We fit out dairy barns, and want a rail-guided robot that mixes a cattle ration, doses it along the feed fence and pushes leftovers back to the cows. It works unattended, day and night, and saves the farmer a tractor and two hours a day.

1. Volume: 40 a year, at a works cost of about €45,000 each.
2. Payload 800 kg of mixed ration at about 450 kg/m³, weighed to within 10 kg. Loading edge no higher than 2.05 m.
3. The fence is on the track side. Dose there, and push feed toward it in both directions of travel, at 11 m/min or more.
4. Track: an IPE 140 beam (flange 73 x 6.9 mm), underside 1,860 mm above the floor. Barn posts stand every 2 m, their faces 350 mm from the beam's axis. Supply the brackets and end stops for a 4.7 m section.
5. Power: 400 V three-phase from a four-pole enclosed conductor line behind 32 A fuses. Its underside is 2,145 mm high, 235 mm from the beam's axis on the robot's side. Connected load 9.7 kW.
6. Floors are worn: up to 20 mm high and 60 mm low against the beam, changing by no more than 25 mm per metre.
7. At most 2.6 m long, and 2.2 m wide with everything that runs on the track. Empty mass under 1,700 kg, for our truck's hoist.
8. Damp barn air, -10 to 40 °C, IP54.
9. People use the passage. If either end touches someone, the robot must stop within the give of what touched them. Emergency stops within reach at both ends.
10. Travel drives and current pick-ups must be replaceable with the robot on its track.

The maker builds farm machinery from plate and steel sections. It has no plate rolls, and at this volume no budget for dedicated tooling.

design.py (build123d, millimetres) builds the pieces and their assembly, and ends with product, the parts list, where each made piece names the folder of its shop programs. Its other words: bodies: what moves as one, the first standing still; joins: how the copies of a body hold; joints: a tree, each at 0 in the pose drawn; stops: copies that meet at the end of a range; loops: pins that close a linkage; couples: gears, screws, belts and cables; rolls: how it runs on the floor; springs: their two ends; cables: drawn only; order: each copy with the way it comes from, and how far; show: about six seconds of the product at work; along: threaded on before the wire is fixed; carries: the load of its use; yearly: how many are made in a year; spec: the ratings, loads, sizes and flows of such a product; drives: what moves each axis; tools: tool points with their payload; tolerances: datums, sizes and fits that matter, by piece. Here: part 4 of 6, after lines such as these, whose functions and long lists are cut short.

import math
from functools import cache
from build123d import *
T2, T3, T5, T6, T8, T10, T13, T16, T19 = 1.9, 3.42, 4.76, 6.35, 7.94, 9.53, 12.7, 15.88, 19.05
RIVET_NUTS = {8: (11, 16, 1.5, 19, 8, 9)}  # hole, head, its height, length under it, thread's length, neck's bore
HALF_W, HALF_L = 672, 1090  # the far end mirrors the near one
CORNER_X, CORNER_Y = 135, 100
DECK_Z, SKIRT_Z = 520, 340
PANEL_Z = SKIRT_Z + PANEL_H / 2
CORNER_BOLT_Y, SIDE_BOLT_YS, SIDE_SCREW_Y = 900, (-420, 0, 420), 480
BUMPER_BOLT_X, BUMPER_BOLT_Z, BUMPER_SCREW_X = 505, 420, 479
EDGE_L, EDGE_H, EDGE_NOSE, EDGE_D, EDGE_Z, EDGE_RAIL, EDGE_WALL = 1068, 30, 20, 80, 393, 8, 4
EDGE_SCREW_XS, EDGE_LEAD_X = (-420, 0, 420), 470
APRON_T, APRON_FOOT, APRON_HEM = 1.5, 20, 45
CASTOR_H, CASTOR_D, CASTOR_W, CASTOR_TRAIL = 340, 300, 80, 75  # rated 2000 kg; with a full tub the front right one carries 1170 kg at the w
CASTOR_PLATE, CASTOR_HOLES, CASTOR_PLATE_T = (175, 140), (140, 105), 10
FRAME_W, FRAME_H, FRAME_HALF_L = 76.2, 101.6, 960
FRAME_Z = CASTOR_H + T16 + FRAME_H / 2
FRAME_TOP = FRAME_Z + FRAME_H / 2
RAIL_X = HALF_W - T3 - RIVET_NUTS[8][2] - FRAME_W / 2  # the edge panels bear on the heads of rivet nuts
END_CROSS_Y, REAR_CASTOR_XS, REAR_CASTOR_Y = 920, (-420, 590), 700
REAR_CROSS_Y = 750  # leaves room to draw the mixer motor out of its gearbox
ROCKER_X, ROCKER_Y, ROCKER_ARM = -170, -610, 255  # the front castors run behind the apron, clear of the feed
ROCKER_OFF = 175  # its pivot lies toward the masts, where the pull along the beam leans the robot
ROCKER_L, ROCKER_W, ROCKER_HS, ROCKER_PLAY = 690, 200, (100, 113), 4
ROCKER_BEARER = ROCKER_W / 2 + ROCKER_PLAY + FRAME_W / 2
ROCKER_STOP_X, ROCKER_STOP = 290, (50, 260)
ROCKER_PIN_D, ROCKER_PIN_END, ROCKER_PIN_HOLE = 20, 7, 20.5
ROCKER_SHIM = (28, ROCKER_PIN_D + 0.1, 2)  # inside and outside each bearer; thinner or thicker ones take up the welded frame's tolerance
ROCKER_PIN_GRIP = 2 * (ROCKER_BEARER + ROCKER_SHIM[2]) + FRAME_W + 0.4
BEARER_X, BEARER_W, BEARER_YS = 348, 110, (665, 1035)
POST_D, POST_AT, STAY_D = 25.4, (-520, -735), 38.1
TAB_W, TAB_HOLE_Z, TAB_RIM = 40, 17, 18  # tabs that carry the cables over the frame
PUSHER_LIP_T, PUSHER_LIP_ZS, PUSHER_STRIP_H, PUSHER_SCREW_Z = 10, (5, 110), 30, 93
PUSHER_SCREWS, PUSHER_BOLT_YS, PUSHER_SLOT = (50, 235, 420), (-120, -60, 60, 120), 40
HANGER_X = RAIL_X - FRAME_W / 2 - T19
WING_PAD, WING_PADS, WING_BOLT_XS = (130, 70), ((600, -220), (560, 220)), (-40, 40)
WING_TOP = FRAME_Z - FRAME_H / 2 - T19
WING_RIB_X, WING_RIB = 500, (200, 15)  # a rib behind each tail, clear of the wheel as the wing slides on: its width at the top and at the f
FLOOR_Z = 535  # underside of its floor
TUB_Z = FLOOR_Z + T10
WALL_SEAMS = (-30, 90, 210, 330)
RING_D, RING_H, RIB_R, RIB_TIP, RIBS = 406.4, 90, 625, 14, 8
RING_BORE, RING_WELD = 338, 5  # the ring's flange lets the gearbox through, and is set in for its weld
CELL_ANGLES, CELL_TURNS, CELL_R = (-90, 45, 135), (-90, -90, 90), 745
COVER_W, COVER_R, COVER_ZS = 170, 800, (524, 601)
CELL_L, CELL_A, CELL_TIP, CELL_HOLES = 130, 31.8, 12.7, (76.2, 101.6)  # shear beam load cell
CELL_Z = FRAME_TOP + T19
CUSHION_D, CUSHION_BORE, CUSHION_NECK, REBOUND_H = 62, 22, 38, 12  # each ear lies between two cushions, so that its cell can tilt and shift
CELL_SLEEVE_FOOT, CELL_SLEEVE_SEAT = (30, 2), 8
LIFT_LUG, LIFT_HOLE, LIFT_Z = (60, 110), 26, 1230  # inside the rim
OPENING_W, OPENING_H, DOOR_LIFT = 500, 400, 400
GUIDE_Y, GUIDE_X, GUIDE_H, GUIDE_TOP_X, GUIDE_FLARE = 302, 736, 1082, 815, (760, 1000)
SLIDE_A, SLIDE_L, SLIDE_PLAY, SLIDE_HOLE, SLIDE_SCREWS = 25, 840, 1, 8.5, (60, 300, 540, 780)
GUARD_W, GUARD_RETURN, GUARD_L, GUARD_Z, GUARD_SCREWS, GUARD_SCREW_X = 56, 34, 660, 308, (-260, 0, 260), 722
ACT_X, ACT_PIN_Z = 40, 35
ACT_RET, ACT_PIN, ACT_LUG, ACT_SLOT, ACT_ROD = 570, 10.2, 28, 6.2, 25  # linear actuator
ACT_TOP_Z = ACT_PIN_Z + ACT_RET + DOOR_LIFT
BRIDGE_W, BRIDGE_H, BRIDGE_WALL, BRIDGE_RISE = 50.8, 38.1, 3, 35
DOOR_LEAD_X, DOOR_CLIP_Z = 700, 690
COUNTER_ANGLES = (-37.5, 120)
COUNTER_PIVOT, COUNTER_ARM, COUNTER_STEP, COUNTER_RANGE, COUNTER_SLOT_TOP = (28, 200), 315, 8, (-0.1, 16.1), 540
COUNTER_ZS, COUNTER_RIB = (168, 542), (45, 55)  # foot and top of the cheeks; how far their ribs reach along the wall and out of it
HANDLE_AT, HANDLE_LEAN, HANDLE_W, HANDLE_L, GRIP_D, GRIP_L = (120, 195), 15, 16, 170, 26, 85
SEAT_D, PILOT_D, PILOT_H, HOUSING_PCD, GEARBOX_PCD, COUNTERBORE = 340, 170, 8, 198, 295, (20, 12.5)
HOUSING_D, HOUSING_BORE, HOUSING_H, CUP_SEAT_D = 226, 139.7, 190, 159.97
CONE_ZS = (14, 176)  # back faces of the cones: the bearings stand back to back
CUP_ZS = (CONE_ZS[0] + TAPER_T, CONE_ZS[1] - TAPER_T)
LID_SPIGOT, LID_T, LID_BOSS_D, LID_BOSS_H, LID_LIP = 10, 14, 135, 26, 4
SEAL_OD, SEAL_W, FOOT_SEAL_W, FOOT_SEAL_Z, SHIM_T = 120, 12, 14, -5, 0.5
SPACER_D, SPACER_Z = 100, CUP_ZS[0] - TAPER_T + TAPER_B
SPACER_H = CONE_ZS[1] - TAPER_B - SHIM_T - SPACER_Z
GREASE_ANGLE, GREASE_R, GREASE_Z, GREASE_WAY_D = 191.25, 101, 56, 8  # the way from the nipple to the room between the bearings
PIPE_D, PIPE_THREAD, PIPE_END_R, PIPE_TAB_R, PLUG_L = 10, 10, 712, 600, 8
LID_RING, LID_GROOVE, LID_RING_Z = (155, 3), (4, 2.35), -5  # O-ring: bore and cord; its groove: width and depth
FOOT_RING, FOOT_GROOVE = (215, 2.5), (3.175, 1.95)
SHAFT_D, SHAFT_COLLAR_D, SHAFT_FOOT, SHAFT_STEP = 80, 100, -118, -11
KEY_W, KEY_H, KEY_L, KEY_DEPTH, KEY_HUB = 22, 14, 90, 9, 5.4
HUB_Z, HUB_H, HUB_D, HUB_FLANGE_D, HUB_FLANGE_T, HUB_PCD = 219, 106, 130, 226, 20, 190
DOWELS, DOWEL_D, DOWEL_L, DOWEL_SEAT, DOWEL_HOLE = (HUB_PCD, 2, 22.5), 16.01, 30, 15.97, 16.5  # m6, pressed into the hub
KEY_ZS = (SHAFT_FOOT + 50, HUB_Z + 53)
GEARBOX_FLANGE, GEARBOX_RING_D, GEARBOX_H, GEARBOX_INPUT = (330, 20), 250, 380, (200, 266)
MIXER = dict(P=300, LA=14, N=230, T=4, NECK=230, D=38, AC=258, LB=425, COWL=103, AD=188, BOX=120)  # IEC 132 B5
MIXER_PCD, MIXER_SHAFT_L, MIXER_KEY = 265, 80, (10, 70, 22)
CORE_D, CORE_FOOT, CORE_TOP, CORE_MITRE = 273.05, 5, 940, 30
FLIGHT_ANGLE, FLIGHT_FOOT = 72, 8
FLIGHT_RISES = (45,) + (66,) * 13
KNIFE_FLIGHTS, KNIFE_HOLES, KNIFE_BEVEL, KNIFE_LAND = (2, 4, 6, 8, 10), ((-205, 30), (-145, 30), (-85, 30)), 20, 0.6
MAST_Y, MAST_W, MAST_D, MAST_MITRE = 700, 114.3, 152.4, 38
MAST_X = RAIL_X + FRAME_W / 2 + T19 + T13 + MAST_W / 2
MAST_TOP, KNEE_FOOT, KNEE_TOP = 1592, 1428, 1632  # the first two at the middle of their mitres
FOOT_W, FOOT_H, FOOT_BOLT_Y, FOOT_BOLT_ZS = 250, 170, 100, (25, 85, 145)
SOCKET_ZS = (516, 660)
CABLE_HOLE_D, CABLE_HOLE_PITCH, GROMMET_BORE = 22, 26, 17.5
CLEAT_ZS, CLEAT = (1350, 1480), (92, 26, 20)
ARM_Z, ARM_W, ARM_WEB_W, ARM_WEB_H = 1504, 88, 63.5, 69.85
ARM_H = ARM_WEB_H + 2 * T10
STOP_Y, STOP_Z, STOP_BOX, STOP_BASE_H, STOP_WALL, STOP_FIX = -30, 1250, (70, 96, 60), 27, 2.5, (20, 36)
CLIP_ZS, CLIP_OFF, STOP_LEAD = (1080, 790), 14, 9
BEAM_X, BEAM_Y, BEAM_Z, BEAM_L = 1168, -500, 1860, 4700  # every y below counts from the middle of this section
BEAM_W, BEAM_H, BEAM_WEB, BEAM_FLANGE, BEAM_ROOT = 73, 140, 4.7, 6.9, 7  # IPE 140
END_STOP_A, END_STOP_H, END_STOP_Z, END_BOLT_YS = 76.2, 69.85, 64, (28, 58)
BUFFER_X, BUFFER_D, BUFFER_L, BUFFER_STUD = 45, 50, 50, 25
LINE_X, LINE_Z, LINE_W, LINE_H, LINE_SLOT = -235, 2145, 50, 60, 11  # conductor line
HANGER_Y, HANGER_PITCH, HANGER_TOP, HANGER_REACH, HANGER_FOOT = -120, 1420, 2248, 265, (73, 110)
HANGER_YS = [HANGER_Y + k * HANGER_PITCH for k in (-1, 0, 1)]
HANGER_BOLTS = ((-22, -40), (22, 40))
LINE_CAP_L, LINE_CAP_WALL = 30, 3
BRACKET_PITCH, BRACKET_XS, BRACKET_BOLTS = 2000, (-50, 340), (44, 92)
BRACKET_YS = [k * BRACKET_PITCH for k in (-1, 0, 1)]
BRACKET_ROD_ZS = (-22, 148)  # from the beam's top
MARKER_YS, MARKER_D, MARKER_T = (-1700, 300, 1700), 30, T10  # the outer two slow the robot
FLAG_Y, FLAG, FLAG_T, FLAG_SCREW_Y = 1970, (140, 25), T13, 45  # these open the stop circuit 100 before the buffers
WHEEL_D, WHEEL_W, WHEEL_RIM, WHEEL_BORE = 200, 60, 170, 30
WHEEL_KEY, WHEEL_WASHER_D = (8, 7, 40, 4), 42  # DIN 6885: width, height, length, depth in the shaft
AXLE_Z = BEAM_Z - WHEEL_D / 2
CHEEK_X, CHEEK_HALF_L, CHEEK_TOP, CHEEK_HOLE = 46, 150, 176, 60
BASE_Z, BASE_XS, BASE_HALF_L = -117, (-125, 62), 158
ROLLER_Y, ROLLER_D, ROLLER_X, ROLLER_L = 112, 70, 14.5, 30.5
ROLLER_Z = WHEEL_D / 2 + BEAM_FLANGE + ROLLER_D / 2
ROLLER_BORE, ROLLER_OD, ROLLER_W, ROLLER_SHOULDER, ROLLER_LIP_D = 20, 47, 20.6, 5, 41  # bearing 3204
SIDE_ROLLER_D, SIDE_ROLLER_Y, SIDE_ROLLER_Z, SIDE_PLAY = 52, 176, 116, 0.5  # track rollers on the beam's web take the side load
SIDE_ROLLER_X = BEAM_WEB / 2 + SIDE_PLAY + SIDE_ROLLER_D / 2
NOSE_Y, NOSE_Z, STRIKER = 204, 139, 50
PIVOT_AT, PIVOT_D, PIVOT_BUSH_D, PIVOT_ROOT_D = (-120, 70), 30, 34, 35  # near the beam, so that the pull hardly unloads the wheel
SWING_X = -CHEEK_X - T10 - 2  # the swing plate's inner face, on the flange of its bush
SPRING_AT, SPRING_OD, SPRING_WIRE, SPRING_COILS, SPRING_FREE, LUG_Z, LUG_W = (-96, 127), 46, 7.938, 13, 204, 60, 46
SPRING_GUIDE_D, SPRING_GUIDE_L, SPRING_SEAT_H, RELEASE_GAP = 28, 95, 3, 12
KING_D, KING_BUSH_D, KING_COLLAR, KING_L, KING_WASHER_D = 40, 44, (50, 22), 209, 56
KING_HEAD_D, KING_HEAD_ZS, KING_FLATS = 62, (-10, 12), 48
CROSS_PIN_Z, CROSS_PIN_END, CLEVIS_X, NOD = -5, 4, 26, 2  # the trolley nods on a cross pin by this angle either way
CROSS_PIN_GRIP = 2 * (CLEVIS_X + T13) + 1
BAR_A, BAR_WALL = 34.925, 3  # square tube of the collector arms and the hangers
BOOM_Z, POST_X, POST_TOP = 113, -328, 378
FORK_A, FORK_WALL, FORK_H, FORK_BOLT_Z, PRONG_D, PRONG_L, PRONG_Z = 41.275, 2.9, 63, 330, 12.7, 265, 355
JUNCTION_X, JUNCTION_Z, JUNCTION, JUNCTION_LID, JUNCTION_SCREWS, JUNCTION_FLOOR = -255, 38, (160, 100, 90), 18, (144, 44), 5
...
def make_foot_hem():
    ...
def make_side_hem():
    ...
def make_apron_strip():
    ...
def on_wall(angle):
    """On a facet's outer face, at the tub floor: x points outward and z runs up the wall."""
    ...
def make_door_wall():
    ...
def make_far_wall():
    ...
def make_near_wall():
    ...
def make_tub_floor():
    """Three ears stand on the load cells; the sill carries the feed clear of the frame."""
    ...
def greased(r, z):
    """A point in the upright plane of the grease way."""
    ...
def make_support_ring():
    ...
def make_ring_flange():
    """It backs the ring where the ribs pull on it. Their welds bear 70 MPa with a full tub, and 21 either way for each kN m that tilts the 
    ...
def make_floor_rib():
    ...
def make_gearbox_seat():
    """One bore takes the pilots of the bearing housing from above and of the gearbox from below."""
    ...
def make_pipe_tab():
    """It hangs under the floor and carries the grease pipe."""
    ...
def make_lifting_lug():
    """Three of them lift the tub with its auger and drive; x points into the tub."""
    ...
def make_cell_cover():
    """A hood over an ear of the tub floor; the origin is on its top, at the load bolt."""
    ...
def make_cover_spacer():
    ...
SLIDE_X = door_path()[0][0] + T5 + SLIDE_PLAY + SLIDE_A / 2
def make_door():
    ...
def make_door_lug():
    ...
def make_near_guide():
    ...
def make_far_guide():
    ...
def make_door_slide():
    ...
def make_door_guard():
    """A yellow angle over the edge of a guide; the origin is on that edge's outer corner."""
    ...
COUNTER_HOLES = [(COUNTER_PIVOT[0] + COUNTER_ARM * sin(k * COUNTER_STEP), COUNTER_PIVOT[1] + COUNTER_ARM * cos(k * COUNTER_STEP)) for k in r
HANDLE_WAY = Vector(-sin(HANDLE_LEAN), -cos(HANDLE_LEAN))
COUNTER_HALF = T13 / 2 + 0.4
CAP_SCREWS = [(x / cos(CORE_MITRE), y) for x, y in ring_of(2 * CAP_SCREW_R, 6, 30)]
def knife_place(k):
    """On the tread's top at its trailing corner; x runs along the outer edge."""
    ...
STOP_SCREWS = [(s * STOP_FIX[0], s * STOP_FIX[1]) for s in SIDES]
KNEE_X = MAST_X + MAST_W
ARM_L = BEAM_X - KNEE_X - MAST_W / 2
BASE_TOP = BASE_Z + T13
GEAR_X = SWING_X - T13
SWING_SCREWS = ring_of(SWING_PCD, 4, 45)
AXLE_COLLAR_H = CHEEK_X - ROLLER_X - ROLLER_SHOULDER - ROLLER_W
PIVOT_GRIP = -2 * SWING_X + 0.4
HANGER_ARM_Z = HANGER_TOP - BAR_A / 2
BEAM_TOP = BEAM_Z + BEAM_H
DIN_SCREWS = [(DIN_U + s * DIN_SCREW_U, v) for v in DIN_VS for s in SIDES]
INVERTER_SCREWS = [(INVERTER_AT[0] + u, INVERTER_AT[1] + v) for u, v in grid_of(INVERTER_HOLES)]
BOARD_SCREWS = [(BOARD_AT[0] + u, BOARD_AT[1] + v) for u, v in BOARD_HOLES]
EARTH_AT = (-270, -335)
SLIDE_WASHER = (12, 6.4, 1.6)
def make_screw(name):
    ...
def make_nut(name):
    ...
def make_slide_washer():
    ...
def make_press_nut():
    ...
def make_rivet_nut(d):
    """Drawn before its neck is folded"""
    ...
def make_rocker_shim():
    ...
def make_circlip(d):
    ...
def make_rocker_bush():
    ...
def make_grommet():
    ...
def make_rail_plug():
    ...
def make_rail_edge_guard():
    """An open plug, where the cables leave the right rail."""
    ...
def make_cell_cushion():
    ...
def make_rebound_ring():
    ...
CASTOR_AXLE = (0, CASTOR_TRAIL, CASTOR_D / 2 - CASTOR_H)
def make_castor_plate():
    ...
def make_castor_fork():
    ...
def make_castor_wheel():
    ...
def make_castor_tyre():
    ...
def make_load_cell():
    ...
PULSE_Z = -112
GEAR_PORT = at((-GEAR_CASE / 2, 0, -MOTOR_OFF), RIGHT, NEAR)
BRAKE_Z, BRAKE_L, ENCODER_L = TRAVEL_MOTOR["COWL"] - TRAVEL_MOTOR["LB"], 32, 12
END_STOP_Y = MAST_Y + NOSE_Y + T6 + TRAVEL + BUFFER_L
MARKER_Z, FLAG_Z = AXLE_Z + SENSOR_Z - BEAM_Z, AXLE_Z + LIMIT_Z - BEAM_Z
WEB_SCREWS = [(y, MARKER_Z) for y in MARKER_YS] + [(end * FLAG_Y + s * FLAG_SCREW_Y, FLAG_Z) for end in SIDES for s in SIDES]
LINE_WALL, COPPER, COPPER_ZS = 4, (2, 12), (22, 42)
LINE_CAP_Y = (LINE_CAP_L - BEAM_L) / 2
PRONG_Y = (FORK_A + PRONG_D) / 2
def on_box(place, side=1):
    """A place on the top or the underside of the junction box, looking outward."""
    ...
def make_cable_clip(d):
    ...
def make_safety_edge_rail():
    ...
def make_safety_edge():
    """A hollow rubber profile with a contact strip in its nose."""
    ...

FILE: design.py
def hinge_leaf(side, knuckles):
    """On the wall at x = -HINGE_R; the pin is the z axis."""
    reach, t, height = HINGE_LEAF
    with BuildPart() as leaf:
        with Locations((t / 2 - HINGE_R, side * (reach + HINGE_R + 0.5) / 2, 0)):
            Box(t, reach - HINGE_R - 0.5, height)
        with Locations(*[(0, 0, k * height / 3) for k in knuckles]):
            Cylinder(HINGE_R - 0.1, height / 3 - 0.1)
            with Locations((t / 2 - HINGE_R, side * 4, 0)):
                Box(t, 6, height / 3 - 0.1)
        Cylinder(2.55, height, mode=Mode.SUBTRACT)
    return leaf.part


def make_hinge_frame_leaf():
    return hinge_leaf(-1, (-1, 1))


def make_hinge_door_leaf():
    return hinge_leaf(1, (0,))


def make_hinge_pin():
    half = HINGE_LEAF[2] / 2 - 0.05
    with BuildPart() as pin:
        revolve(turned((0, -half), (2.5, -half), (2.5, half), (4, half), (4, half + 2), (0, half + 2)), Axis.Z)
    return pin.part


LOCK_DEPTH, LOCK_TONGUE_T, LOCK_TONGUE = CABINET_DOOR_D + CABINET_DOOR_GAP + T2, 4, (48, 40, 8, 3)  # length, width, flat, drop of the wings

def make_lock_housing():
    with BuildPart() as housing:
        revolve(turned((5.05, 0.05 - LOCK_DEPTH), (11, 0.05 - LOCK_DEPTH), (11, 0), (14, 0), (13, 4), (8, 4), (8, -6), (5.05, -6)), Axis.Z)
    return housing.part


def make_lock_spindle():
    with BuildPart() as spindle:
        revolve(turned((0, -LOCK_DEPTH), (5, -LOCK_DEPTH), (5, -5.95), (7.9, -5.95), (7.9, -4), (0, -4)), Axis.Z)
        with Locations((0, 0, -LOCK_DEPTH - LOCK_TONGUE_T + 0.1)):
            Box(7, 7, LOCK_DEPTH + LOCK_TONGUE_T + 3, align=STANDING)
            Cylinder(2.5, 10, align=STANDING, mode=Mode.SUBTRACT)
    return spindle.part


def make_lock_tongue():
    """Its wings are the ramps that draw the door onto its seal."""
    length, width, flat, drop = LOCK_TONGUE
    face = [(-width / 2, -drop), (-flat / 2, 0), (flat / 2, 0), (width / 2, -drop)]
    with BuildPart() as tongue:
        with BuildSketch(Plane(origin=(-9, 0, -LOCK_DEPTH), x_dir=FAR, z_dir=RIGHT)):
            outline(*face, *[(y, z - LOCK_TONGUE_T) for y, z in face[::-1]])
        extrude(amount=length)
        Box(7.1, 7.1, 4 * LOCK_DEPTH, mode=Mode.SUBTRACT)
    return tongue.part


# ---------------------------------------------------------------- places

HOME = Location()
UPRIGHT = Rot(90, 0, 0)  # stands a sketch up, with its y axis on z
OVER = Rot(180, 0, 0)


def on(frames, *places):
    """Each of the places in each of the frames."""
    return [frame * place for frame in frames for place in places]


def spots(points, z, way=UP):
    return [at((x, y, z), way, RIGHT) for x, y in points]


def across(x, y=0, z=0):
    """A sketch that stands along the beam and looks to the right."""
    return at((x, y, z), RIGHT, FAR)


RAIL_OUT, MAST_FACE = RAIL_X + FRAME_W / 2, MAST_X - MAST_W / 2
CABLE_ZS = [FRAME_Z + k * CABLE_HOLE_PITCH for k in (-1, 0, 1)]
CASTORS = [Pos(ROCKER_X + s * ROCKER_ARM, ROCKER_Y, CASTOR_H) for s in SIDES] + [Pos(x, REAR_CASTOR_Y, CASTOR_H) for x in REAR_CASTOR_XS]
CASTOR_WHEELS = on(CASTORS, at(CASTOR_AXLE, RIGHT))
CASTOR_PLATES = CASTORS[:2] + on(CASTORS[2:], Rot(0, 0, 90))
ROCKER = Pos(ROCKER_X + ROCKER_OFF, ROCKER_Y, FRAME_Z)
EARS = [Rot(0, 0, a) * Pos(CELL_R, 0, 0) for a in CELL_ANGLES]
CELLS = [ear * Pos(0, 0, CELL_Z) * Rot(0, 0, turn) for ear, turn in zip(EARS, CELL_TURNS)]
ENDS = [HOME, Rot(0, 0, 180)]  # the near end and the far one
TUB, SEAT, GEARBOX = Pos(0, 0, TUB_Z), Pos(0, 0, FLOOR_Z), Pos(0, 0, FLOOR_Z - T19)
MIXER_MOTOR = GEARBOX * at((0, GEARBOX_INPUT[0], -GEARBOX_INPUT[1]), NEAR, UP)
TAPERS = on([SEAT], Pos(0, 0, CUP_ZS[0]) * OVER, Pos(0, 0, CUP_ZS[1]))
GREASE_LINE = SEAT * Rot(0, 0, GREASE_ANGLE) * across(0, 0, -T19 / 2)
PULSE = GEARBOX * at((25 - GEARBOX_RING_D / 2, 0, PULSE_Z), LEFT)
DOOR = TUB * on_wall(0)
ACTUATOR = DOOR * Pos(ACT_X, 0, ACT_TOP_Z) * Rot(0, 180, 0)
GUIDE_OUT = GUIDE_Y + T6
COUNTERS = [TUB * on_wall(a) * UPRIGHT for a in COUNTER_ANGLES]
LIFT_ANGLES = [(a + b) / 2 for a, b in zip(WALL_SEAMS, WALL_SEAMS[1:])]
WING_AT = Pos(0, REAR_CASTOR_Y, 0)
LIP_SCREWS = lip_places(PUSHER, 0) + on([WING_AT], *lip_places(WING, 0))
SETTING_PINS = [counter * at((*COUNTER_HOLES[0], s * (COUNTER_HALF + T8)), (0, 0, s), RIGHT) for counter, s in zip(COUNTERS, (1, -1))]  # each from the side away from the door
DOOR_CLIP = TUB * at((DOOR_LEAD_X, GUIDE_OUT, DOOR_CLIP_Z), FAR, RIGHT)
FLIGHTS = [TUB * Rot(0, 0, k * FLIGHT_ANGLE) * Pos(0, 0, FLIGHT_FOOT + T8 / 2 + sum(FLIGHT_RISES[:k])) for k in range(len(FLIGHT_RISES))]
FLIGHT_NAMES = [f"Flight {letter}" for letter in "abcdefghijklmn"]
KNIVES = [FLIGHTS[k] * knife_place(k) for k in KNIFE_FLIGHTS]
CORE = TUB * Rot(0, 0, (len(FLIGHTS) - 0.5) * FLIGHT_ANGLE)
CAP = CORE * Pos(0, 0, CORE_TOP) * Rot(0, -CORE_MITRE, 0)
MASTS = [Pos(0, s * MAST_Y, 0) for s in SIDES]
STOPS = on(MASTS, at((MAST_FACE, STOP_Y, STOP_Z), LEFT, NEAR))
CLIPS = on(MASTS, *[at((MAST_FACE, STOP_Y, z), LEFT, FAR) for z in CLIP_ZS])
TROLLEYS = on(MASTS, Pos(BEAM_X, 0, AXLE_Z))
ROLLERS = on(TROLLEYS, *[at((s * ROLLER_X, y * ROLLER_Y, ROLLER_Z), (s, 0, 0), DOWN) for s in SIDES for y in SIDES])
SIDE_ROLLERS = on(TROLLEYS, *[at((s * SIDE_ROLLER_X, y * SIDE_ROLLER_Y, SIDE_ROLLER_Z), UP, (s, 0, 0)) for s in SIDES for y in SIDES])
AXLES = on(ROLLERS, Pos(0, 0, CHEEK_X - ROLLER_X) * OVER) + on(SIDE_ROLLERS, Pos(0, 0, ROLLER_W + AXLE_COLLAR_H) * OVER)
CROSS_PINS = on(TROLLEYS, across(0, 0, BASE_Z + CROSS_PIN_Z))
SWINGS, GEAR_MOTORS = on(TROLLEYS, across(SWING_X)), on(TROLLEYS, across(GEAR_X))
TRAVEL_MOTORS = on(GEAR_MOTORS, GEAR_PORT)
JUNCTIONS = on(TROLLEYS, at((JUNCTION_X, 0, JUNCTION_Z), LEFT, NEAR))
TRACK_SENSORS, LIMIT_SENSORS = [on(TROLLEYS, at((x, 0, z), LEFT)) for x, z in ((SENSOR_X, SENSOR_Z), (LIMIT_X, LIMIT_Z))]
BEAM, LINE = Pos(BEAM_X, BEAM_Y, BEAM_Z), Pos(BEAM_X + LINE_X, BEAM_Y, LINE_Z)
HANGERS = [Pos(BEAM_X, BEAM_Y + y, 0) for y in HANGER_YS]
BRACKETS = [Pos(BEAM_X, BEAM_Y + y, BEAM_TOP) for y in BRACKET_YS]
END_STOPS = on([BEAM * Pos(0, 0, END_STOP_Z)], *[turn * Pos(BEAM_WEB / 2, END_STOP_Y, 0) for turn in (OVER, ENDS[1], HOME, Rot(0, 180, 0))])  # right and left at each end
BUFFERS = on(END_STOPS, at((BUFFER_X - BEAM_WEB / 2, 0, 0), NEAR))
CABINET = Pos(0, CABINET_Y, CABINET_Z)
CABINET_DOOR = CABINET * at((0, CABINET_D + CABINET_DOOR_GAP + CABINET_DOOR_D, CABINET_H / 2), FAR, LEFT)
PANEL = CABINET * at((0, T2 + PLATE_SPACER + T5, CABINET_H / 2), FAR, LEFT)  # the mounting plate's face
HINGES = on([CABINET], *[Pos(CABINET_W / 2 + HINGE_R, CABINET_D + CABINET_DOOR_GAP - HINGE_R, CABINET_H / 2 + z) for z in HINGE_ZS])
LOCK, SCREEN_AT = CABINET_DOOR * Pos(LOCK_U, 0, 0), CABINET_DOOR * Pos(0, SCREEN_V, 0)
GLANDS = Pos(GLAND_X, GLAND_Y, CABINET_Z + T3)
MAIN_SWITCH = CABINET * at((-CABINET_W / 2, *SWITCH_AT), LEFT, NEAR)
BEACON, ANTENNA = CABINET * Pos(*BEACON_AT, CABINET_H), CABINET * Pos(*ANTENNA_AT, CABINET_H)
RAIL_BOLTS = [*[at((-HALF_W, y, PANEL_Z), LEFT) for y in SIDE_BOLT_YS], *on(ENDS, *[at((s * HALF_W, -CORNER_BOLT_Y, PANEL_Z), (s, 0, 0)) for s in SIDES])]
DECK_NUTS = [(x, y) for x, y in FRONT_DECK_SCREWS + REAR_DECK_SCREWS if (x, y) != POST_AT]
BEARER_NUTS = [(x, y) for x, y in DECK_NUTS if abs(abs(x) - BEARER_X) < BEARER_W / 2]
FRONT_LEAD_X, BEHIND_ROCKER, DOOR_LEAD_Y = -250, ROCKER_Y + ROCKER_BEARER, GUIDE_OUT + STOP_LEAD
COMB_AT = Pos(0, REAR_CROSS_Y, FRAME_TOP) * UPRIGHT
TABS = [*[Pos(x, y, FRAME_TOP) * UPRIGHT for x, y in ((EDGE_LEAD_X, -END_CROSS_Y), (EDGE_LEAD_X, BEHIND_ROCKER), (FRONT_LEAD_X, BEHIND_ROCKER))],
        across(RAIL_X, DOOR_LEAD_Y, FRAME_TOP)]
# Earth studs, with x along the wire: mounting plate, cabinet, its door, frame and both trolleys
EARTHS = [PANEL * Pos(*EARTH_AT), CABINET * Pos(-330, 130, T3), CABINET_DOOR * at((-250, -380, -T2), DOWN, LEFT),
          at((-290, END_CROSS_Y + FRAME_W / 2, FRAME_Z), FAR, RIGHT), *on(TROLLEYS, at((-130, 0, BOOM_Z + BAR_A / 2), UP, LEFT))]

AT = {
    # Frame and running gear
    "Left rail": [Pos(-RAIL_X, 0, FRAME_Z)],
    "Right rail": [Pos(RAIL_X, 0, FRAME_Z)],
    "Cross member": [Pos(0, y, FRAME_Z) for y in (-END_CROSS_Y, REAR_CROSS_Y, END_CROSS_Y)],
    "Rocker bearer": [Pos(0, ROCKER_Y + s * ROCKER_BEARER, FRAME_Z) for s in SIDES],
    "Castor pad": CASTOR_PLATES[2:],
    "Cell pad": on(CELLS, Pos(0, 0, -T19)),
    "Mast seat": on(MASTS, across(RAIL_OUT, 0, SKIRT_Z)),
    "Pusher seat": [across(HANGER_X, 0, FRAME_Z)],
    "Wing pad": on([WING_AT], *spots(WING_PADS, WING_TOP)),
    "Rocker stop": [Pos(ROCKER_X + s * ROCKER_STOP_X, ROCKER_Y, FRAME_TOP) for s in SIDES],
    "Deck bearer": on(ENDS, *[Pos(s * BEARER_X, 0, FRAME_TOP) for s in SIDES]),
    "Deck post": [Pos(*POST_AT, FRAME_TOP)],
    "Deck support": [Pos(0, -END_CROSS_Y, FRAME_TOP)],
    "Cable comb": [COMB_AT],
    "Cable tab": TABS,
    "Tab grommet": on(TABS, Pos(0, TAB_HOLE_Z, T5 / 2)),
    "Comb grommet": on([COMB_AT], *spots(COMB_HOLES, T5 / 2)),
    "Rail nut": on(RAIL_BOLTS, Pos(0, 0, -T3 - RIVET_NUTS[8][2])),
    "Rail plug": [at((x * RAIL_X, y * FRAME_HALF_L, FRAME_Z), (0, y, 0), RIGHT) for x, y in ((-1, -1), (1, -1), (-1, 1))],
    "Rail edge guard": [at((RAIL_X, FRAME_HALF_L, FRAME_Z), FAR, RIGHT)],
    "Rail grommet": [*on(MASTS, *[across(RAIL_OUT, 0, z) for z in CABLE_ZS]), *spots(STOP_LEADS, FRAME_TOP)],
    "Bumper stay": on(ENDS, *[at((s * BUMPER_BOLT_X, -END_CROSS_Y - FRAME_W / 2, BUMPER_BOLT_Z), NEAR) for s in SIDES]),
    "Rocker": [ROCKER],
    "Rocker bush": on([ROCKER], *[at((0, s * ROCKER_W / 2, 0), (0, s, 0)) for s in SIDES]),
    "Rocker pin": [ROCKER * UPRIGHT],
    "Rocker shim": on([ROCKER], *[at((0, s * y, 0), (0, s, 0)) for y in (ROCKER_BEARER - FRAME_W / 2 - ROCKER_SHIM[2], ROCKER_BEARER + FRAME_W / 2) for s in SIDES]),
    "Rocker circlip": on([ROCKER], *[at((0, s * ROCKER_PIN_GRIP / 2, 0), (0, s, 0), RIGHT) for s in SIDES]),
    "Castor plate": CASTOR_PLATES,
    "Castor fork": CASTORS,
    "Castor wheel": CASTOR_WHEELS,
    "Castor tyre": CASTOR_WHEELS,
    "Front castor bolt": on(CASTORS[:2], *spots(grid_of(CASTOR_HOLES), -CASTOR_PLATE_T, DOWN)),
    "Castor nut": on(CASTORS[:2], *spots(grid_of(CASTOR_HOLES), T10)),
    "Rear castor bolt": on(CASTOR_PLATES[2:], *spots(grid_of(CASTOR_HOLES), -CASTOR_PLATE_T, DOWN)),
    "Load cell": CELLS,
    "Cell bolt": on(CELLS, *[Pos(x, 0, CELL_A) for x in CELL_HOLES]),
    "Cell sleeve": on(CELLS, Pos(0, 0, CELL_A)),
    "Cell cushion": on(CELLS, Pos(0, 0, CELL_A + CELL_SLEEVE_SEAT)),
    # Feed pusher
    "Pusher blade": [HOME],
    "Pusher hanger": [across(HANGER_X - T10)],
    "Pusher lip": [HOME],
    "Lip strip": lip_places(PUSHER, PUSHER_LIP_T)[1::3],
    "Lip screw": on(LIP_SCREWS, Pos(0, 0, PUSHER_LIP_T + T3)),
    "Lip nut": on(LIP_SCREWS, Pos(0, 0, -T5) * OVER),
    "Pusher bolt": [at((HANGER_X - T10, y, FRAME_Z), LEFT) for y in PUSHER_BOLT_YS],
    "Castor wing": [WING_AT],
    "Wing plate": [WING_AT * Pos(0, 0, WING_TOP - T8)],
    "Wing rib": [WING_AT * at((WING_RIB_X, s * flank_y(WING, WING_RIB_X + T5 / 2), WING_TOP - T8), (-s, 0, 0), (0, -s, 0)) for s in SIDES],
    "Wing lip": [WING_AT],
    "Wing strip": on([WING_AT], *lip_places(WING, PUSHER_LIP_T)[1::3]),
    "Wing bolt": on([WING_AT], *spots(WING_BOLTS, WING_TOP - T8, DOWN)),
    # Deck, edge panels and apron
    "Front deck": [Pos(0, 0, DECK_Z - T3)],
    "Rear deck": [Pos(0, 0, DECK_Z - T3)],
    "Front bumper bar": [Pos(0, -HALF_L, PANEL_Z)],
    "Rear bumper bar": [ENDS[1] * Pos(0, -HALF_L, PANEL_Z)],
    "Side panel": [Pos(-HALF_W, 0, PANEL_Z) * Rot(0, 0, -90)],
    "Corner panel": [*on(ENDS, Pos(HALF_W, CORNER_Y - HALF_L, PANEL_Z)), Pos(HALF_W, HALF_L - CORNER_Y, PANEL_Z) * OVER],
    "Apron corner panel": [Pos(-HALF_W, CORNER_Y - HALF_L, PANEL_Z) * Rot(0, 180, 0)],
    "Panel bolt": RAIL_BOLTS + on(ENDS, *[at((s * BUMPER_BOLT_X, -HALF_L, BUMPER_BOLT_Z), NEAR) for s in SIDES]),
    "Bearer nut": spots(BEARER_NUTS, DECK_Z - T3 - T5, DOWN),
    "Sheet nut": spots([p for p in DECK_NUTS if p not in BEARER_NUTS], DECK_Z - 2 * T3, DOWN) + on(apron_screws(-T3), OVER),
    "Deck screw": spots(FRONT_DECK_SCREWS + REAR_DECK_SCREWS, DECK_Z),
    "Apron": [HOME],
    "Foot hem": [HOME],
    "Side hem": [Pos(0, -HALF_L - APRON_T, 0) * UPRIGHT],
    "Apron strip": [HOME],
    "Apron screw": apron_screws(APRON_T + T3),
    "Safety edge rail": on(ENDS, Pos(0, -HALF_L, EDGE_Z) * UPRIGHT),
    "Safety edge": on(ENDS, Pos(0, -HALF_L, EDGE_Z) * UPRIGHT),
    "Edge screw": on(ENDS, *[at((x, T3 - HALF_L, EDGE_Z), FAR) for x in EDGE_SCREW_XS]),
    # Tub
    "Tub floor": [SEAT],
    "Door wall": [TUB],
    "Far wall": [TUB],
    "Near wall": [TUB],
    "Support ring": [SEAT * Pos(0, 0, -RING_H)],
    "Ring flange": [SEAT * Pos(0, 0, RING_WELD - RING_H)],
    "Floor rib": [SEAT * Rot(0, 0, (k + 0.5) * 360 / RIBS) * UPRIGHT for k in range(RIBS)],
    "Gearbox seat": [GEARBOX],
    "Lifting lug": [TUB * on_wall(a) * Pos(-T5, 0, LIFT_Z) * ENDS[1] * UPRIGHT for a in LIFT_ANGLES],
    "Pipe tab": [GREASE_LINE * Pos(0, 0, PIPE_TAB_R)],
    "Rebound ring": on(EARS, TUB),
    "Cell washer": on(EARS, TUB * Pos(0, 0, REBOUND_H)),
    "Cover spacer": on(EARS, TUB * Pos(0, 0, REBOUND_H + T5)),
    "Cell cover": on(EARS, Pos(0, 0, COVER_ZS[1])),
    "Load bolt": on(EARS, Pos(0, 0, COVER_ZS[1])),
    # Door
    "Door": [DOOR],
    "Door lug": [DOOR * UPRIGHT],
    "Near guide": [TUB * Pos(0, -GUIDE_Y - T6 / 2, 0) * UPRIGHT],
    "Far guide": [TUB * Pos(0, GUIDE_Y + T6 / 2, 0) * UPRIGHT],
    "Door slide": [DOOR * Pos(SLIDE_X, s * (GUIDE_Y - SLIDE_A / 2), 5) for s in SIDES],
    "Slide screw": [DOOR * at((SLIDE_X, s * GUIDE_OUT, z), (0, s, 0)) for s in SIDES for z in SLIDE_SCREWS],
    **{name: [DOOR * at((SLIDE_X, s * (GUIDE_Y - SLIDE_A - lift), z), (0, -s, 0)) for s in SIDES for z in SLIDE_SCREWS]
       for name, lift in (("Slide washer", 0), ("Slide nut", SLIDE_WASHER[2]))},
    "Door cable clip": [DOOR_CLIP],
    "Door guard": [TUB * Pos(GUIDE_X, s * GUIDE_OUT, GUARD_Z) * turn for s, turn in zip(SIDES, (HOME, OVER))],
    "Guard screw": [TUB * at((GUARD_SCREW_X, s * (GUIDE_OUT + T3), GUARD_Z + z), (0, s, 0)) for s in SIDES for z in GUARD_SCREWS],
    "Door bridge": [DOOR * Pos(ACT_X, 0, ACT_TOP_Z + BRIDGE_RISE + BRIDGE_H / 2)],
    "Actuator eye": [DOOR * Pos(ACT_X, 0, ACT_TOP_Z)],
    "Eye nut": on([DOOR * Pos(ACT_X, 0, ACT_TOP_Z + BRIDGE_RISE)], OVER, Pos(0, 0, BRIDGE_H)),
    "Actuator housing": [ACTUATOR],
    "Actuator motor": [ACTUATOR],
    "Actuator rod": [ACTUATOR * Pos(0, 0, DOOR_LIFT)],
    "Actuator bolt": on([DOOR], at((ACT_X, -ACT_LUG / 2, ACT_TOP_Z), NEAR), at((ACT_X, -ACT_ROD / 2, ACT_PIN_Z), NEAR)),
    "Actuator nut": on([DOOR], at((ACT_X, ACT_LUG / 2, ACT_TOP_Z), FAR), at((ACT_X, ACT_ROD / 2, ACT_PIN_Z), FAR)),
    # Counter knives
    "Counter cheek": on(COUNTERS, Pos(0, 0, COUNTER_HALF), Pos(0, 0, -COUNTER_HALF - T8)),
    "Counter cap": [TUB * on_wall(a) * Pos(0, 0, COUNTER_ZS[1]) for a in COUNTER_ANGLES],
    "Counter rib": on([TUB * on_wall(a) * Pos(0, 0, COUNTER_ZS[0] + T8) for a in COUNTER_ANGLES], *[turn * Pos(0, COUNTER_HALF + T8, 0) for turn in (OVER, HOME)]),
    "Counter knife": on(COUNTERS, Pos(0, 0, -T13 / 2)),
    "Counter knife bolt": on(COUNTERS, *spots([COUNTER_PIVOT], COUNTER_HALF + T8)),
    "Counter knife nut": on(COUNTERS, *spots([COUNTER_PIVOT], -COUNTER_HALF - T8, DOWN)),
    "Setting pin": SETTING_PINS,
    "Setting pin handle": SETTING_PINS,
    "Grip": on(COUNTERS, at((*HANDLE_AT, 0), HANDLE_WAY, UP) * Pos(0, 0, HANDLE_L - GRIP_L + 5)),
    # Auger bearing and drive
    "Bearing housing": [SEAT],
    "Housing screw": on([GEARBOX], *spots(ring_of(HOUSING_PCD, 8), COUNTERBORE[1], DOWN)),
    "Taper outer ring": TAPERS,
    "Taper inner ring": TAPERS,
    "Bearing cover": [SEAT * Pos(0, 0, HOUSING_H)],
    "Bearing spacer": [SEAT * Pos(0, 0, SPACER_Z)],
    "Bearing shim": [SEAT * Pos(0, 0, SPACER_Z + SPACER_H)],
    "Seal sleeve": [SEAT * Pos(0, 0, CONE_ZS[1])],
    "Cover O-ring": [SEAT * Pos(0, 0, HOUSING_H + LID_RING_Z)],
    "Housing O-ring": [SEAT * Pos(0, 0, FOOT_GROOVE[1] / 2)],
    "Bearing cover screw": on([SEAT], *spots(ring_of(HOUSING_PCD, 6), HOUSING_H + LID_T)),
    "Shaft seal": [SEAT * Pos(0, 0, HOUSING_H + LID_BOSS_H - LID_LIP - SEAL_W)],
    "Foot seal": [SEAT * Pos(0, 0, FOOT_SEAL_Z)],
    "Grease plug": [SEAT * at(greased(HOUSING_D / 2, GREASE_Z), greased(1, 0))],
    "Grease pipe": [GREASE_LINE * Pos(0, 0, SEAT_D / 2)],
    "Grease nipple": [GREASE_LINE * Pos(0, 0, PIPE_END_R)],
    "Auger shaft": [SEAT],
    "Auger key": [SEAT * at((s * (SHAFT_D / 2 - KEY_DEPTH), 0, z), (s, 0, 0), UP) for z in KEY_ZS for s in SIDES],
    "Auger hub": [SEAT * Pos(0, 0, HUB_Z)],
    "Auger dowel": on([SEAT], *spots(ring_of(*DOWELS), HUB_Z + HUB_FLANGE_T - DOWEL_L / 2)),
    "Hub washer": [SEAT * Pos(0, 0, HUB_Z + HUB_H)],
    "Hub bolt, thread lock": [SEAT * Pos(0, 0, HUB_Z + HUB_H + T13)],
    "Mixer gearbox": [GEARBOX],
    "Mixer gearbox output": [GEARBOX],
    "Mixer gearbox input": [MIXER_MOTOR],
    "Gearbox bolt": on([GEARBOX], *spots(ring_of(GEARBOX_PCD, 8, 22.5), -GEARBOX_FLANGE[1], DOWN)),
    "Mixer motor": [MIXER_MOTOR],
    "Mixer cowl": [MIXER_MOTOR],
    "Mixer rotor": [MIXER_MOTOR],
    "Mixer motor bolt": on([MIXER_MOTOR], *spots(ring_of(MIXER_PCD, 4, 45), -MIXER["LA"], DOWN)),
    "Pulse sensor": [PULSE],
    # Auger
    "Core tube": [CORE],
    "Drive plate": [SEAT * Pos(0, 0, HUB_Z + HUB_FLANGE_T)],
    "Auger bolt": on([SEAT], *spots(ring_of(HUB_PCD, 8), HUB_Z + HUB_FLANGE_T + T16)),
    "Cap ring": [CAP],
    "Core cap": [CAP * Pos(0, 0, T10)],
    "Cap screw, thread lock": on([CAP], *spots(CAP_SCREWS, T10 + T5)),
    **{name: [place] for name, place in zip(FLIGHT_NAMES, FLIGHTS)},
    "Floor scraper": [TUB * Pos(0, 0, FLIGHT_FOOT)],
    "Kicker": [FLIGHTS[0] * knife_place(0) * Pos(-40, 20) * UPRIGHT],
    "Auger knife": KNIVES,
    "Knife bolt": on(KNIVES, *spots(KNIFE_HOLES, T6)),
    "Knife nut": on(KNIVES, *spots(KNIFE_HOLES, -T8, DOWN)),
    # Masts
    "Mast": on(MASTS, Pos(MAST_X, 0, SKIRT_Z)),
    "Mast foot": on(MASTS, across(RAIL_OUT + T19, 0, SKIRT_Z)),
    "Mast bolt": on(MASTS, *[across(MAST_FACE, s * FOOT_BOLT_Y, SKIRT_Z + z) for s in SIDES for z in FOOT_BOLT_ZS]),
    "Mast doubler": on(MASTS, Pos(MAST_X, 0, SOCKET_ZS[0])),
    "Knee": on(MASTS, Pos(KNEE_X, 0, KNEE_FOOT)),
    "Knee cap": on(MASTS, Pos(KNEE_X, 0, KNEE_TOP)),
    "Arm flange": on(MASTS, Pos(BEAM_X, 0, ARM_Z), Pos(BEAM_X, 0, ARM_Z + ARM_H - T10)),
    "Arm web": on(MASTS, at((BEAM_X - ARM_L, 0, ARM_Z + ARM_H / 2), RIGHT, UP)),
    "Arm sleeve": on(MASTS, Pos(BEAM_X, 0, ARM_Z)),
    "King pin bush": on(MASTS, Pos(BEAM_X, 0, ARM_Z + ARM_H), Pos(BEAM_X, 0, ARM_Z) * OVER),
    "Mast grommet": on(MASTS, *[at((MAST_FACE, 0, z), LEFT) for z in CABLE_ZS]),
    "Cable cleat": on(MASTS, *[Pos(MAST_FACE + T5, 0, z) for z in CLEAT_ZS]),
    "Cleat screw": on(MASTS, *[at((MAST_FACE, 0, z), LEFT) for z in CLEAT_ZS]),
    "Emergency stop base": STOPS,
    "Emergency stop lid": STOPS,
    "Emergency stop button": STOPS,
    "Stop screw": on(STOPS, *spots(STOP_SCREWS, STOP_WALL)),
    "Cable clip": CLIPS,
    "Clip screw": on(CLIPS + [DOOR_CLIP], Pos(CLIP_OFF, 0, 2)),
    # Trolleys
    "Trolley base": on(TROLLEYS, Pos(0, 0, BASE_Z)),
    "Trolley cheek": on(TROLLEYS, across(-CHEEK_X - T10), across(CHEEK_X)),
    "Clevis lug": on(TROLLEYS, across(-CLEVIS_X - T13, 0, BASE_Z), across(CLEVIS_X, 0, BASE_Z)),
    "Roller block": on(SIDE_ROLLERS, Pos(0, 0, ROLLER_W + AXLE_COLLAR_H)),
    "Striker": [trolley * at((s * BUFFER_X, end * NOSE_Y, BEAM_Z + END_STOP_Z - AXLE_Z), (0, end, 0), RIGHT) for trolley, end in zip(TROLLEYS, SIDES) for s in SIDES],
    "Cross pin": CROSS_PINS,
    "Cross pin bush": on(CROSS_PINS, *[turn * Pos(0, 0, KING_FLATS / 2) for turn in (OVER, HOME)]),
    "Cross pin circlip": on(CROSS_PINS, *[turn * Pos(0, 0, CROSS_PIN_GRIP / 2) for turn in (Rot(0, 180, 0), HOME)]),
    "King pin": on(TROLLEYS, Pos(0, 0, BASE_Z)),
    "King pin washer": on(TROLLEYS, Pos(0, 0, BASE_Z - KING_L) * OVER),
    "King pin bolt, thread lock": on(TROLLEYS, Pos(0, 0, BASE_Z - KING_L - T6) * OVER),
    "Roller": ROLLERS,
    "Roller bearing outer": on(ROLLERS, Pos(0, 0, ROLLER_SHOULDER)),
    "Roller bearing inner": on(ROLLERS, Pos(0, 0, ROLLER_SHOULDER)),
    "Roller circlip": on(ROLLERS, Pos(0, 0, ROLLER_SHOULDER + ROLLER_W)),
    "Side roller": SIDE_ROLLERS,
    "Side roller inner": SIDE_ROLLERS,
    "Roller axle": AXLES,
    "Axle circlip": on(AXLES, Pos(0, 0, AXLE_COLLAR_H + ROLLER_W)),
    "Axle bolt": on(AXLES, Pos(0, 0, -T10) * OVER),
    "Swing plate": SWINGS,
    "Swing pivot": on(SWINGS, Pos(*PIVOT_AT)),
    "Swing circlip": on(SWINGS, Pos(*PIVOT_AT, PIVOT_GRIP)),
    "Swing bush": on(TROLLEYS, *[at((s * (CHEEK_X + T10), *PIVOT_AT), (s, 0, 0)) for s in SIDES]),
    "Spring lug": on(TROLLEYS, Pos(*SPRING_AT, LUG_Z)),
    "Pressure spring": on(TROLLEYS, Pos(*SPRING_AT, BASE_TOP + SPRING_SEAT_H)),
    "Spring guide": on(TROLLEYS, Pos(*SPRING_AT, BASE_TOP)),
    "Release bolt": on(TROLLEYS, Pos(*SPRING_AT, LUG_Z + T13 + RELEASE_GAP)),
    "Release nut": on(TROLLEYS, *spots([SPRING_AT], BASE_Z, DOWN)),
    "Travel gearbox": GEAR_MOTORS,
    "Travel output": GEAR_MOTORS,
    "Travel motor": TRAVEL_MOTORS,
    "Travel cowl": TRAVEL_MOTORS,
    "Travel rotor": TRAVEL_MOTORS,
    "Travel brake": on(TRAVEL_MOTORS, Pos(0, 0, BRAKE_Z)),
    "Travel encoder": on(TRAVEL_MOTORS, Pos(0, 0, BRAKE_Z - BRAKE_L - ENCODER_L)),
    "Gear motor screw": on(SWINGS, *spots(SWING_SCREWS, 0)),
    "Wheel key": on(GEAR_MOTORS, at((0, WHEEL_BORE / 2 - WHEEL_KEY[3], -GEAR_X), FAR, UP)),
    "Drive wheel": on(TROLLEYS, across(0)),
    "Drive tyre": on(TROLLEYS, across(0)),
    "Wheel washer": on(TROLLEYS, across(WHEEL_W / 2)),
    "Wheel screw, thread lock": on(TROLLEYS, across(WHEEL_W / 2 + T5)),
    "Collector boom": on(TROLLEYS, at((-CHEEK_X - T10, 0, BOOM_Z), LEFT, DOWN)),
    "Collector post": on(TROLLEYS, Pos(POST_X, 0, BOOM_Z)),
    "Fork sleeve": on(TROLLEYS, Pos(POST_X, 0, POST_TOP - FORK_H)),
    "Fork prong": on(TROLLEYS, *[across(POST_X - FORK_A / 2, s * PRONG_Y, PRONG_Z) for s in SIDES]),

    "Fork bolt": on(TROLLEYS, at((POST_X - FORK_A / 2, 0, FORK_BOLT_Z), LEFT, FAR)),
    "Fork nut": on(TROLLEYS, across(POST_X + FORK_A / 2, 0, FORK_BOLT_Z)),
    "Post plug": on(TROLLEYS, Pos(POST_X, 0, POST_TOP)),
    "Current collector": on(MASTS, Pos(BEAM_X + LINE_X, 0, LINE_Z)),
    "Junction plate": JUNCTIONS,
    "Boom screw, thread lock": on(TROLLEYS, *[Pos(x, 0, BOOM_Z - BAR_A / 2 + BAR_WALL) for x in JUNCTION_BOLT_XS]),
    "Junction box": JUNCTIONS,
    "Junction lid": JUNCTIONS,
    "Junction screw": on(JUNCTIONS, *spots(grid_of(JUNCTION_SCREWS), JUNCTION_FLOOR)),
    **{f"{kind.title()} plug": on(JUNCTIONS, on_box(place) * Pos(0, 0, SOCKET_BASE)) for kind, (place, *_) in SOCKETS.items()},
    "Track sensor": TRACK_SENSORS,
    "Sensor nut": [*on(TRACK_SENSORS, Pos(0, 0, CHEEK_X + T10 + SENSOR_X)), PULSE * Pos(0, 0, 25)],
    "Limit sensor": LIMIT_SENSORS,
    "Limit nut": on(LIMIT_SENSORS, Pos(0, 0, CHEEK_X + T10 + LIMIT_X)),
    # Track
    "Guide beam": [BEAM],
    "Bracket arm": on(BRACKETS, Pos(0, 0, FRAME_H / 2)),
    "Post plate": on(BRACKETS, across(BRACKET_XS[1], 0, FRAME_H / 2)),
    "Bracket clamp": on(BRACKETS, Pos(0, 0, FRAME_H)),
    "Bracket rod": on(BRACKETS, *spots(grid_of(BRACKET_BOLTS), BRACKET_ROD_ZS[0])),
    "Bracket nut": on(BRACKETS, *spots(grid_of(BRACKET_BOLTS), -BEAM_FLANGE, DOWN), *spots(grid_of(BRACKET_BOLTS), FRAME_H + T10)),
    "Hanger foot": on(HANGERS, Pos(0, 0, BEAM_TOP)),
    "Hanger upright": on(HANGERS, Pos(0, 0, BEAM_TOP + T6)),
    "Hanger arm": on(HANGERS, at((0, 0, HANGER_ARM_Z), LEFT, DOWN)),
    "Hanger bolt": on(HANGERS, *spots(HANGER_BOLTS, BEAM_TOP + T6)),
    "Hanger nut": on(HANGERS, *spots(HANGER_BOLTS, BEAM_TOP - BEAM_FLANGE, DOWN)),
    "Hanger plug": on(HANGERS, at((-HANGER_REACH, 0, HANGER_ARM_Z), LEFT, DOWN)),
    "Conductor housing": [LINE],
    "Mains terminal box": [LINE * Pos(0, BEAM_L / 2, 0)],
    "Line end cap": [LINE * Pos(0, LINE_CAP_Y, 0)],
    "Line cap screw": [LINE * Pos(0, LINE_CAP_Y, LINE_H + LINE_CAP_WALL)],
    "Conductor strip": [LINE * Pos(s * (LINE_W / 2 - LINE_WALL - COPPER[0] / 2), 0, z) for s in SIDES for z in COPPER_ZS],
    "Line clip": on(HANGERS, Pos(LINE_X, 0, LINE_Z)),
    "Line clip nut": on(HANGERS, Pos(LINE_X, 0, HANGER_TOP)),
    "End stop": END_STOPS,
    "End stop bolt": on(END_STOPS[::2], *[across(T13, y) for y in END_BOLT_YS]),
    "End stop nut": on(END_STOPS[::2], *[at((-BEAM_WEB - T13, y, 0), LEFT) for y in END_BOLT_YS]),
    "Buffer foot": BUFFERS,
    "Buffer": BUFFERS,
    "Buffer nut": on(BUFFERS, Pos(0, 0, -T13) * OVER),
    "Track marker": [BEAM * at((-BEAM_WEB / 2, y, MARKER_Z), LEFT) for y in MARKER_YS],
    "Limit flag": [BEAM * at((-BEAM_WEB / 2, end * FLAG_Y, FLAG_Z), LEFT, FAR) for end in SIDES],
    "Marker screw, thread lock": [BEAM * across(BEAM_WEB / 2, y, z) for y, z in WEB_SCREWS],
    # Cabinet
    **{name: spots(MOUNTS, DECK_Z) for name in ("Mount foot", "Mount rubber", "Mount head")},
    "Mount nut": spots(MOUNTS, DECK_Z - T3 - T5, DOWN),
    "Mount screw": spots(MOUNTS, CABINET_Z + T3),
    "Cabinet floor": [CABINET],
    "Cabinet shell": [CABINET],
    "Cabinet roof": [CABINET * Pos(0, 0, CABINET_H) * Rot(0, 180, 0)],
    "Cabinet door": [CABINET_DOOR],
    "Door frame rail": on([CABINET_DOOR], *[at((-DOOR_FRAME[0] / 2, s * DOOR_FRAME[1] / 2, -T2 - DOOR_TUBE / 2), RIGHT, (0, -s, 0)) for s in SIDES]),
    "Door frame upright": on([CABINET_DOOR], *[at((s * DOOR_FRAME[0] / 2, -DOOR_FRAME[1] / 2, -T2 - DOOR_TUBE / 2), FAR, (-s, 0, 0)) for s in SIDES]),
    "Door seal": [CABINET_DOOR],
    "Hinge frame leaf": HINGES,
    "Hinge door leaf": HINGES,
    "Hinge pin": HINGES,
    "Lock housing": [LOCK],
    "Lock spindle": [LOCK],
    "Lock tongue": [LOCK],
    "Lock screw": [LOCK * Pos(0, 0, -LOCK_DEPTH - LOCK_TONGUE_T) * OVER],
    "Panel nut": [LOCK * Pos(0, 0, -T2) * OVER, BEACON * Pos(0, 0, -T3) * OVER],
    "Touch panel": [SCREEN_AT],
    "Touch glass": [SCREEN_AT],
    "Screen screw": on([SCREEN_AT], *spots(grid_of(SCREEN_HOLES), -T2, DOWN)),
    "Plate spacer": on([PANEL], *spots(grid_of(PLATE_BOLTS), -T5 - PLATE_SPACER)),
    "Mounting plate": [PANEL],
    "Plate bolt": on([PANEL], *spots(grid_of(PLATE_BOLTS), 0)),
    "DIN rail": [PANEL * Pos(DIN_U, v) for v in DIN_VS],
    "Switchgear screw, nylon patch": on([PANEL], *spots(DIN_SCREWS, 1), *spots(INVERTER_SCREWS, 3)),
    **{name: [PANEL * Pos(u, DIN_VS[row]) for u in us] for name, (row, us, *_) in SWITCHGEAR.items()},
    "Mixer inverter": [PANEL * Pos(*INVERTER_AT)],
    "Standoff": on([PANEL], *spots(BOARD_SCREWS, 0)),
    "Weighing and door board": [PANEL * Pos(*BOARD_AT, STANDOFF_H)],
    "Board screw": on([PANEL], *spots(BOARD_SCREWS, STANDOFF_H + BOARD_T)),
    "Earth stud": EARTHS,
    "Earth lug": on(EARTHS, Pos(0, 0, 1)),
    "Earth nut": on(EARTHS, Pos(0, 0, 2)),
    "Gland plate": [GLANDS],
    "Gland screw": on([GLANDS], *spots(grid_of(GLAND_HOLES), GLAND_PLATE[2])),
    "Gland nut": on([GLANDS], *spots(grid_of(GLAND_HOLES), -T3, DOWN)),
    "Main switch plate": [MAIN_SWITCH],
    "Main switch knob": [MAIN_SWITCH],
    "Main switch": [MAIN_SWITCH],
    "Filter fan": [CABINET * at((-CABINET_W / 2, *FAN_AT), LEFT, NEAR)],
    "Exit filter": [CABINET * across(CABINET_W / 2, *OUTLET_AT)],
    "Beacon base": [BEACON],
    "Beacon lens": [BEACON],
    "Antenna": [ANTENNA],
    "Antenna nut": [ANTENNA * Pos(0, 0, -T3) * OVER],
}

# ---------------------------------------------------------------- the assembly

if __name__ == "__main__":
    assembly = Compound(children=[
        *[place * make_left_rail() for place in AT["Left rail"]],  # Left rail
        *[place * make_right_rail() for place in AT["Right rail"]],  # Right rail
        *[place * make_cross_member() for place in AT["Cross member"]],  # Cross member
        *[place * make_rocker_bearer() for place in AT["Rocker bearer"]],  # Rocker bearer
        *[place * make_castor_pad() for place in AT["Castor pad"]],  # Castor pad
        *[place * make_cell_pad() for place in AT["Cell pad"]],  # Cell pad
        *[place * make_mast_seat() for place in AT["Mast seat"]],  # Mast seat
        *[place * make_pusher_seat() for place in AT["Pusher seat"]],  # Pusher seat
        *[place * make_wing_pad() for place in AT["Wing pad"]],  # Wing pad
        *[place * make_rocker_stop() for place in AT["Rocker stop"]],  # Rocker stop
        *[place * make_deck_bearer() for place in AT["Deck bearer"]],  # Deck bearer
        *[place * make_deck_post() for place in AT["Deck post"]],  # Deck post
        *[place * make_deck_support() for place in AT["Deck support"]],  # Deck support
        *[place * make_cable_comb() for place in AT["Cable comb"]],  # Cable comb
        *[place * make_cable_tab() for place in AT["Cable tab"]],  # Cable tab
        *[place * make_grommet() for place in AT["Tab grommet"]],  # Tab grommet
        *[place * make_grommet() for place in AT["Comb grommet"]],  # Comb grommet
        *[place * make_rivet_nut(8) for place in AT["Rail nut"]],  # Rail nut
        *[place * make_rail_plug() for place in AT["Rail plug"]],  # Rail plug
        *[place * make_rail_edge_guard() for place in AT["Rail edge guard"]],  # Rail edge guard
        *[place * make_grommet() for place in AT["Rail grommet"]],  # Rail grommet
        *[place * make_bumper_stay() for place in AT["Bumper stay"]],  # Bumper stay
        *[place * make_rocker() for place in AT["Rocker"]],  # Rocker
        *[place * make_rocker_bush() for place in AT["Rocker bush"]],  # Rocker bush
        *[place * make_rocker_pin() for place in AT["Rocker pin"]],  # Rocker pin
        *[place * make_rocker_shim() for place in AT["Rocker shim"]],  # Rocker shim
        *[place * make_circlip(ROCKER_PIN_D) for place in AT["Rocker circlip"]],  # Rocker circlip
        *[place * make_castor_plate() for place in AT["Castor plate"]],  # Castor plate
        *[place * make_castor_fork() for place in AT["Castor fork"]],  # Castor fork
        *[place * make_castor_wheel() for place in AT["Castor wheel"]],  # Castor wheel
        *[place * make_castor_tyre() for place in AT["Castor tyre"]],  # Castor tyre
        *[place * make_screw("Front castor bolt") for place in AT["Front castor bolt"]],  # Front castor bolt
        *[place * make_nut("Castor nut") for place in AT["Castor nut"]],  # Castor nut
        *[place * make_screw("Rear castor bolt") for place in AT["Rear castor bolt"]],  # Rear castor bolt
        *[place * make_load_cell() for place in AT["Load cell"]],  # Load cell
        *[place * make_screw("Cell bolt") for place in AT["Cell bolt"]],  # Cell bolt
        *[place * make_cell_sleeve() for place in AT["Cell sleeve"]],  # Cell sleeve
        *[place * make_cell_cushion() for place in AT["Cell cushion"]],  # Cell cushion
        *[place * make_pusher_blade() for place in AT["Pusher blade"]],  # Pusher blade
        *[place * make_pusher_hanger() for place in AT["Pusher hanger"]],  # Pusher hanger
        *[place * make_pusher_lip() for place in AT["Pusher lip"]],  # Pusher lip
        *[place * make_lip_strip() for place in AT["Lip strip"]],  # Lip strip
        *[place * make_screw("Lip screw") for place in AT["Lip screw"]],  # Lip screw
        *[place * make_nut("Lip nut") for place in AT["Lip nut"]],  # Lip nut
        *[place * make_screw("Pusher bolt") for place in AT["Pusher bolt"]],  # Pusher bolt
        *[place * make_castor_wing() for place in AT["Castor wing"]],  # Castor wing
        *[place * make_wing_plate() for place in AT["Wing plate"]],  # Wing plate
        *[place * make_wing_rib() for place in AT["Wing rib"]],  # Wing rib
        *[place * make_wing_lip() for place in AT["Wing lip"]],  # Wing lip
        *[place * make_wing_strip() for place in AT["Wing strip"]],  # Wing strip
        *[place * make_screw("Wing bolt") for place in AT["Wing bolt"]],  # Wing bolt
        *[place * make_front_deck() for place in AT["Front deck"]],  # Front deck
        *[place * make_rear_deck() for place in AT["Rear deck"]],  # Rear deck
        *[place * make_front_bumper_bar() for place in AT["Front bumper bar"]],  # Front bumper bar
        *[place * make_rear_bumper_bar() for place in AT["Rear bumper bar"]],  # Rear bumper bar
        *[place * make_side_panel() for place in AT["Side panel"]],  # Side panel
        *[place * make_corner_panel() for place in AT["Corner panel"]],  # Corner panel
        *[place * make_apron_corner_panel() for place in AT["Apron corner panel"]],  # Apron corner panel
        *[place * make_screw("Panel bolt") for place in AT["Panel bolt"]],  # Panel bolt
        *[place * make_press_nut() for place in AT["Bearer nut"]],  # Bearer nut
        *[place * make_press_nut() for place in AT["Sheet nut"]],  # Sheet nut
        *[place * make_screw("Deck screw") for place in AT["Deck screw"]],  # Deck screw
        *[place * make_apron() for place in AT["Apron"]],  # Apron
        *[place * make_foot_hem() for place in AT["Foot hem"]],  # Foot hem
        *[place * make_side_hem() for place in AT["Side hem"]],  # Side hem
        *[place * make_apron_strip() for place in AT["Apron strip"]],  # Apron strip
        *[place * make_screw("Apron screw") for place in AT["Apron screw"]],  # Apron screw
        *[place * make_safety_edge_rail() for place in AT["Safety edge rail"]],  # Safety edge rail
        *[place * make_safety_edge() for place in AT["Safety edge"]],  # Safety edge
        *[place * make_screw("Edge screw") for place in AT["Edge screw"]],  # Edge screw
        *[place * make_tub_floor() for place in AT["Tub floor"]],  # Tub floor
        *[place * make_door_wall() for place in AT["Door wall"]],  # Door wall
        *[place * make_far_wall() for place in AT["Far wall"]],  # Far wall
        *[place * make_near_wall() for place in AT["Near wall"]],  # Near wall
        *[place * make_support_ring() for place in AT["Support ring"]],  # Support ring
        *[place * make_ring_flange() for place in AT["Ring flange"]],  # Ring flange
        *[place * make_floor_rib() for place in AT["Floor rib"]],  # Floor rib
        *[place * make_gearbox_seat() for place in AT["Gearbox seat"]],  # Gearbox seat
        *[place * make_lifting_lug() for place in AT["Lifting lug"]],  # Lifting lug
        *[place * make_pipe_tab() for place in AT["Pipe tab"]],  # Pipe tab
        *[place * make_rebound_ring() for place in AT["Rebound ring"]],  # Rebound ring
        *[place * make_cell_washer() for place in AT["Cell washer"]],  # Cell washer
        *[place * make_cover_spacer() for place in AT["Cover spacer"]],  # Cover spacer
        *[place * make_cell_cover() for place in AT["Cell cover"]],  # Cell cover
        *[place * make_screw("Load bolt") for place in AT["Load bolt"]],  # Load bolt
        *[place * make_door() for place in AT["Door"]],  # Door
        *[place * make_door_lug() for place in AT["Door lug"]],  # Door lug
        *[place * make_near_guide() for place in AT["Near guide"]],  # Near guide
        *[place * make_far_guide() for place in AT["Far guide"]],  # Far guide
        *[place * make_door_slide() for place in AT["Door slide"]],  # Door slide
        *[place * make_screw("Slide screw") for place in AT["Slide screw"]],  # Slide screw
        *[place * make_slide_washer() for place in AT["Slide washer"]],  # Slide washer
        *[place * make_nut("Slide nut") for place in AT["Slide nut"]],  # Slide nut
        *[place * make_cable_clip(9) for place in AT["Door cable clip"]],  # Door cable clip
        *[place * make_door_guard() for place in AT["Door guard"]],  # Door guard
        *[place * make_screw("Guard screw") for place in AT["Guard screw"]],  # Guard screw
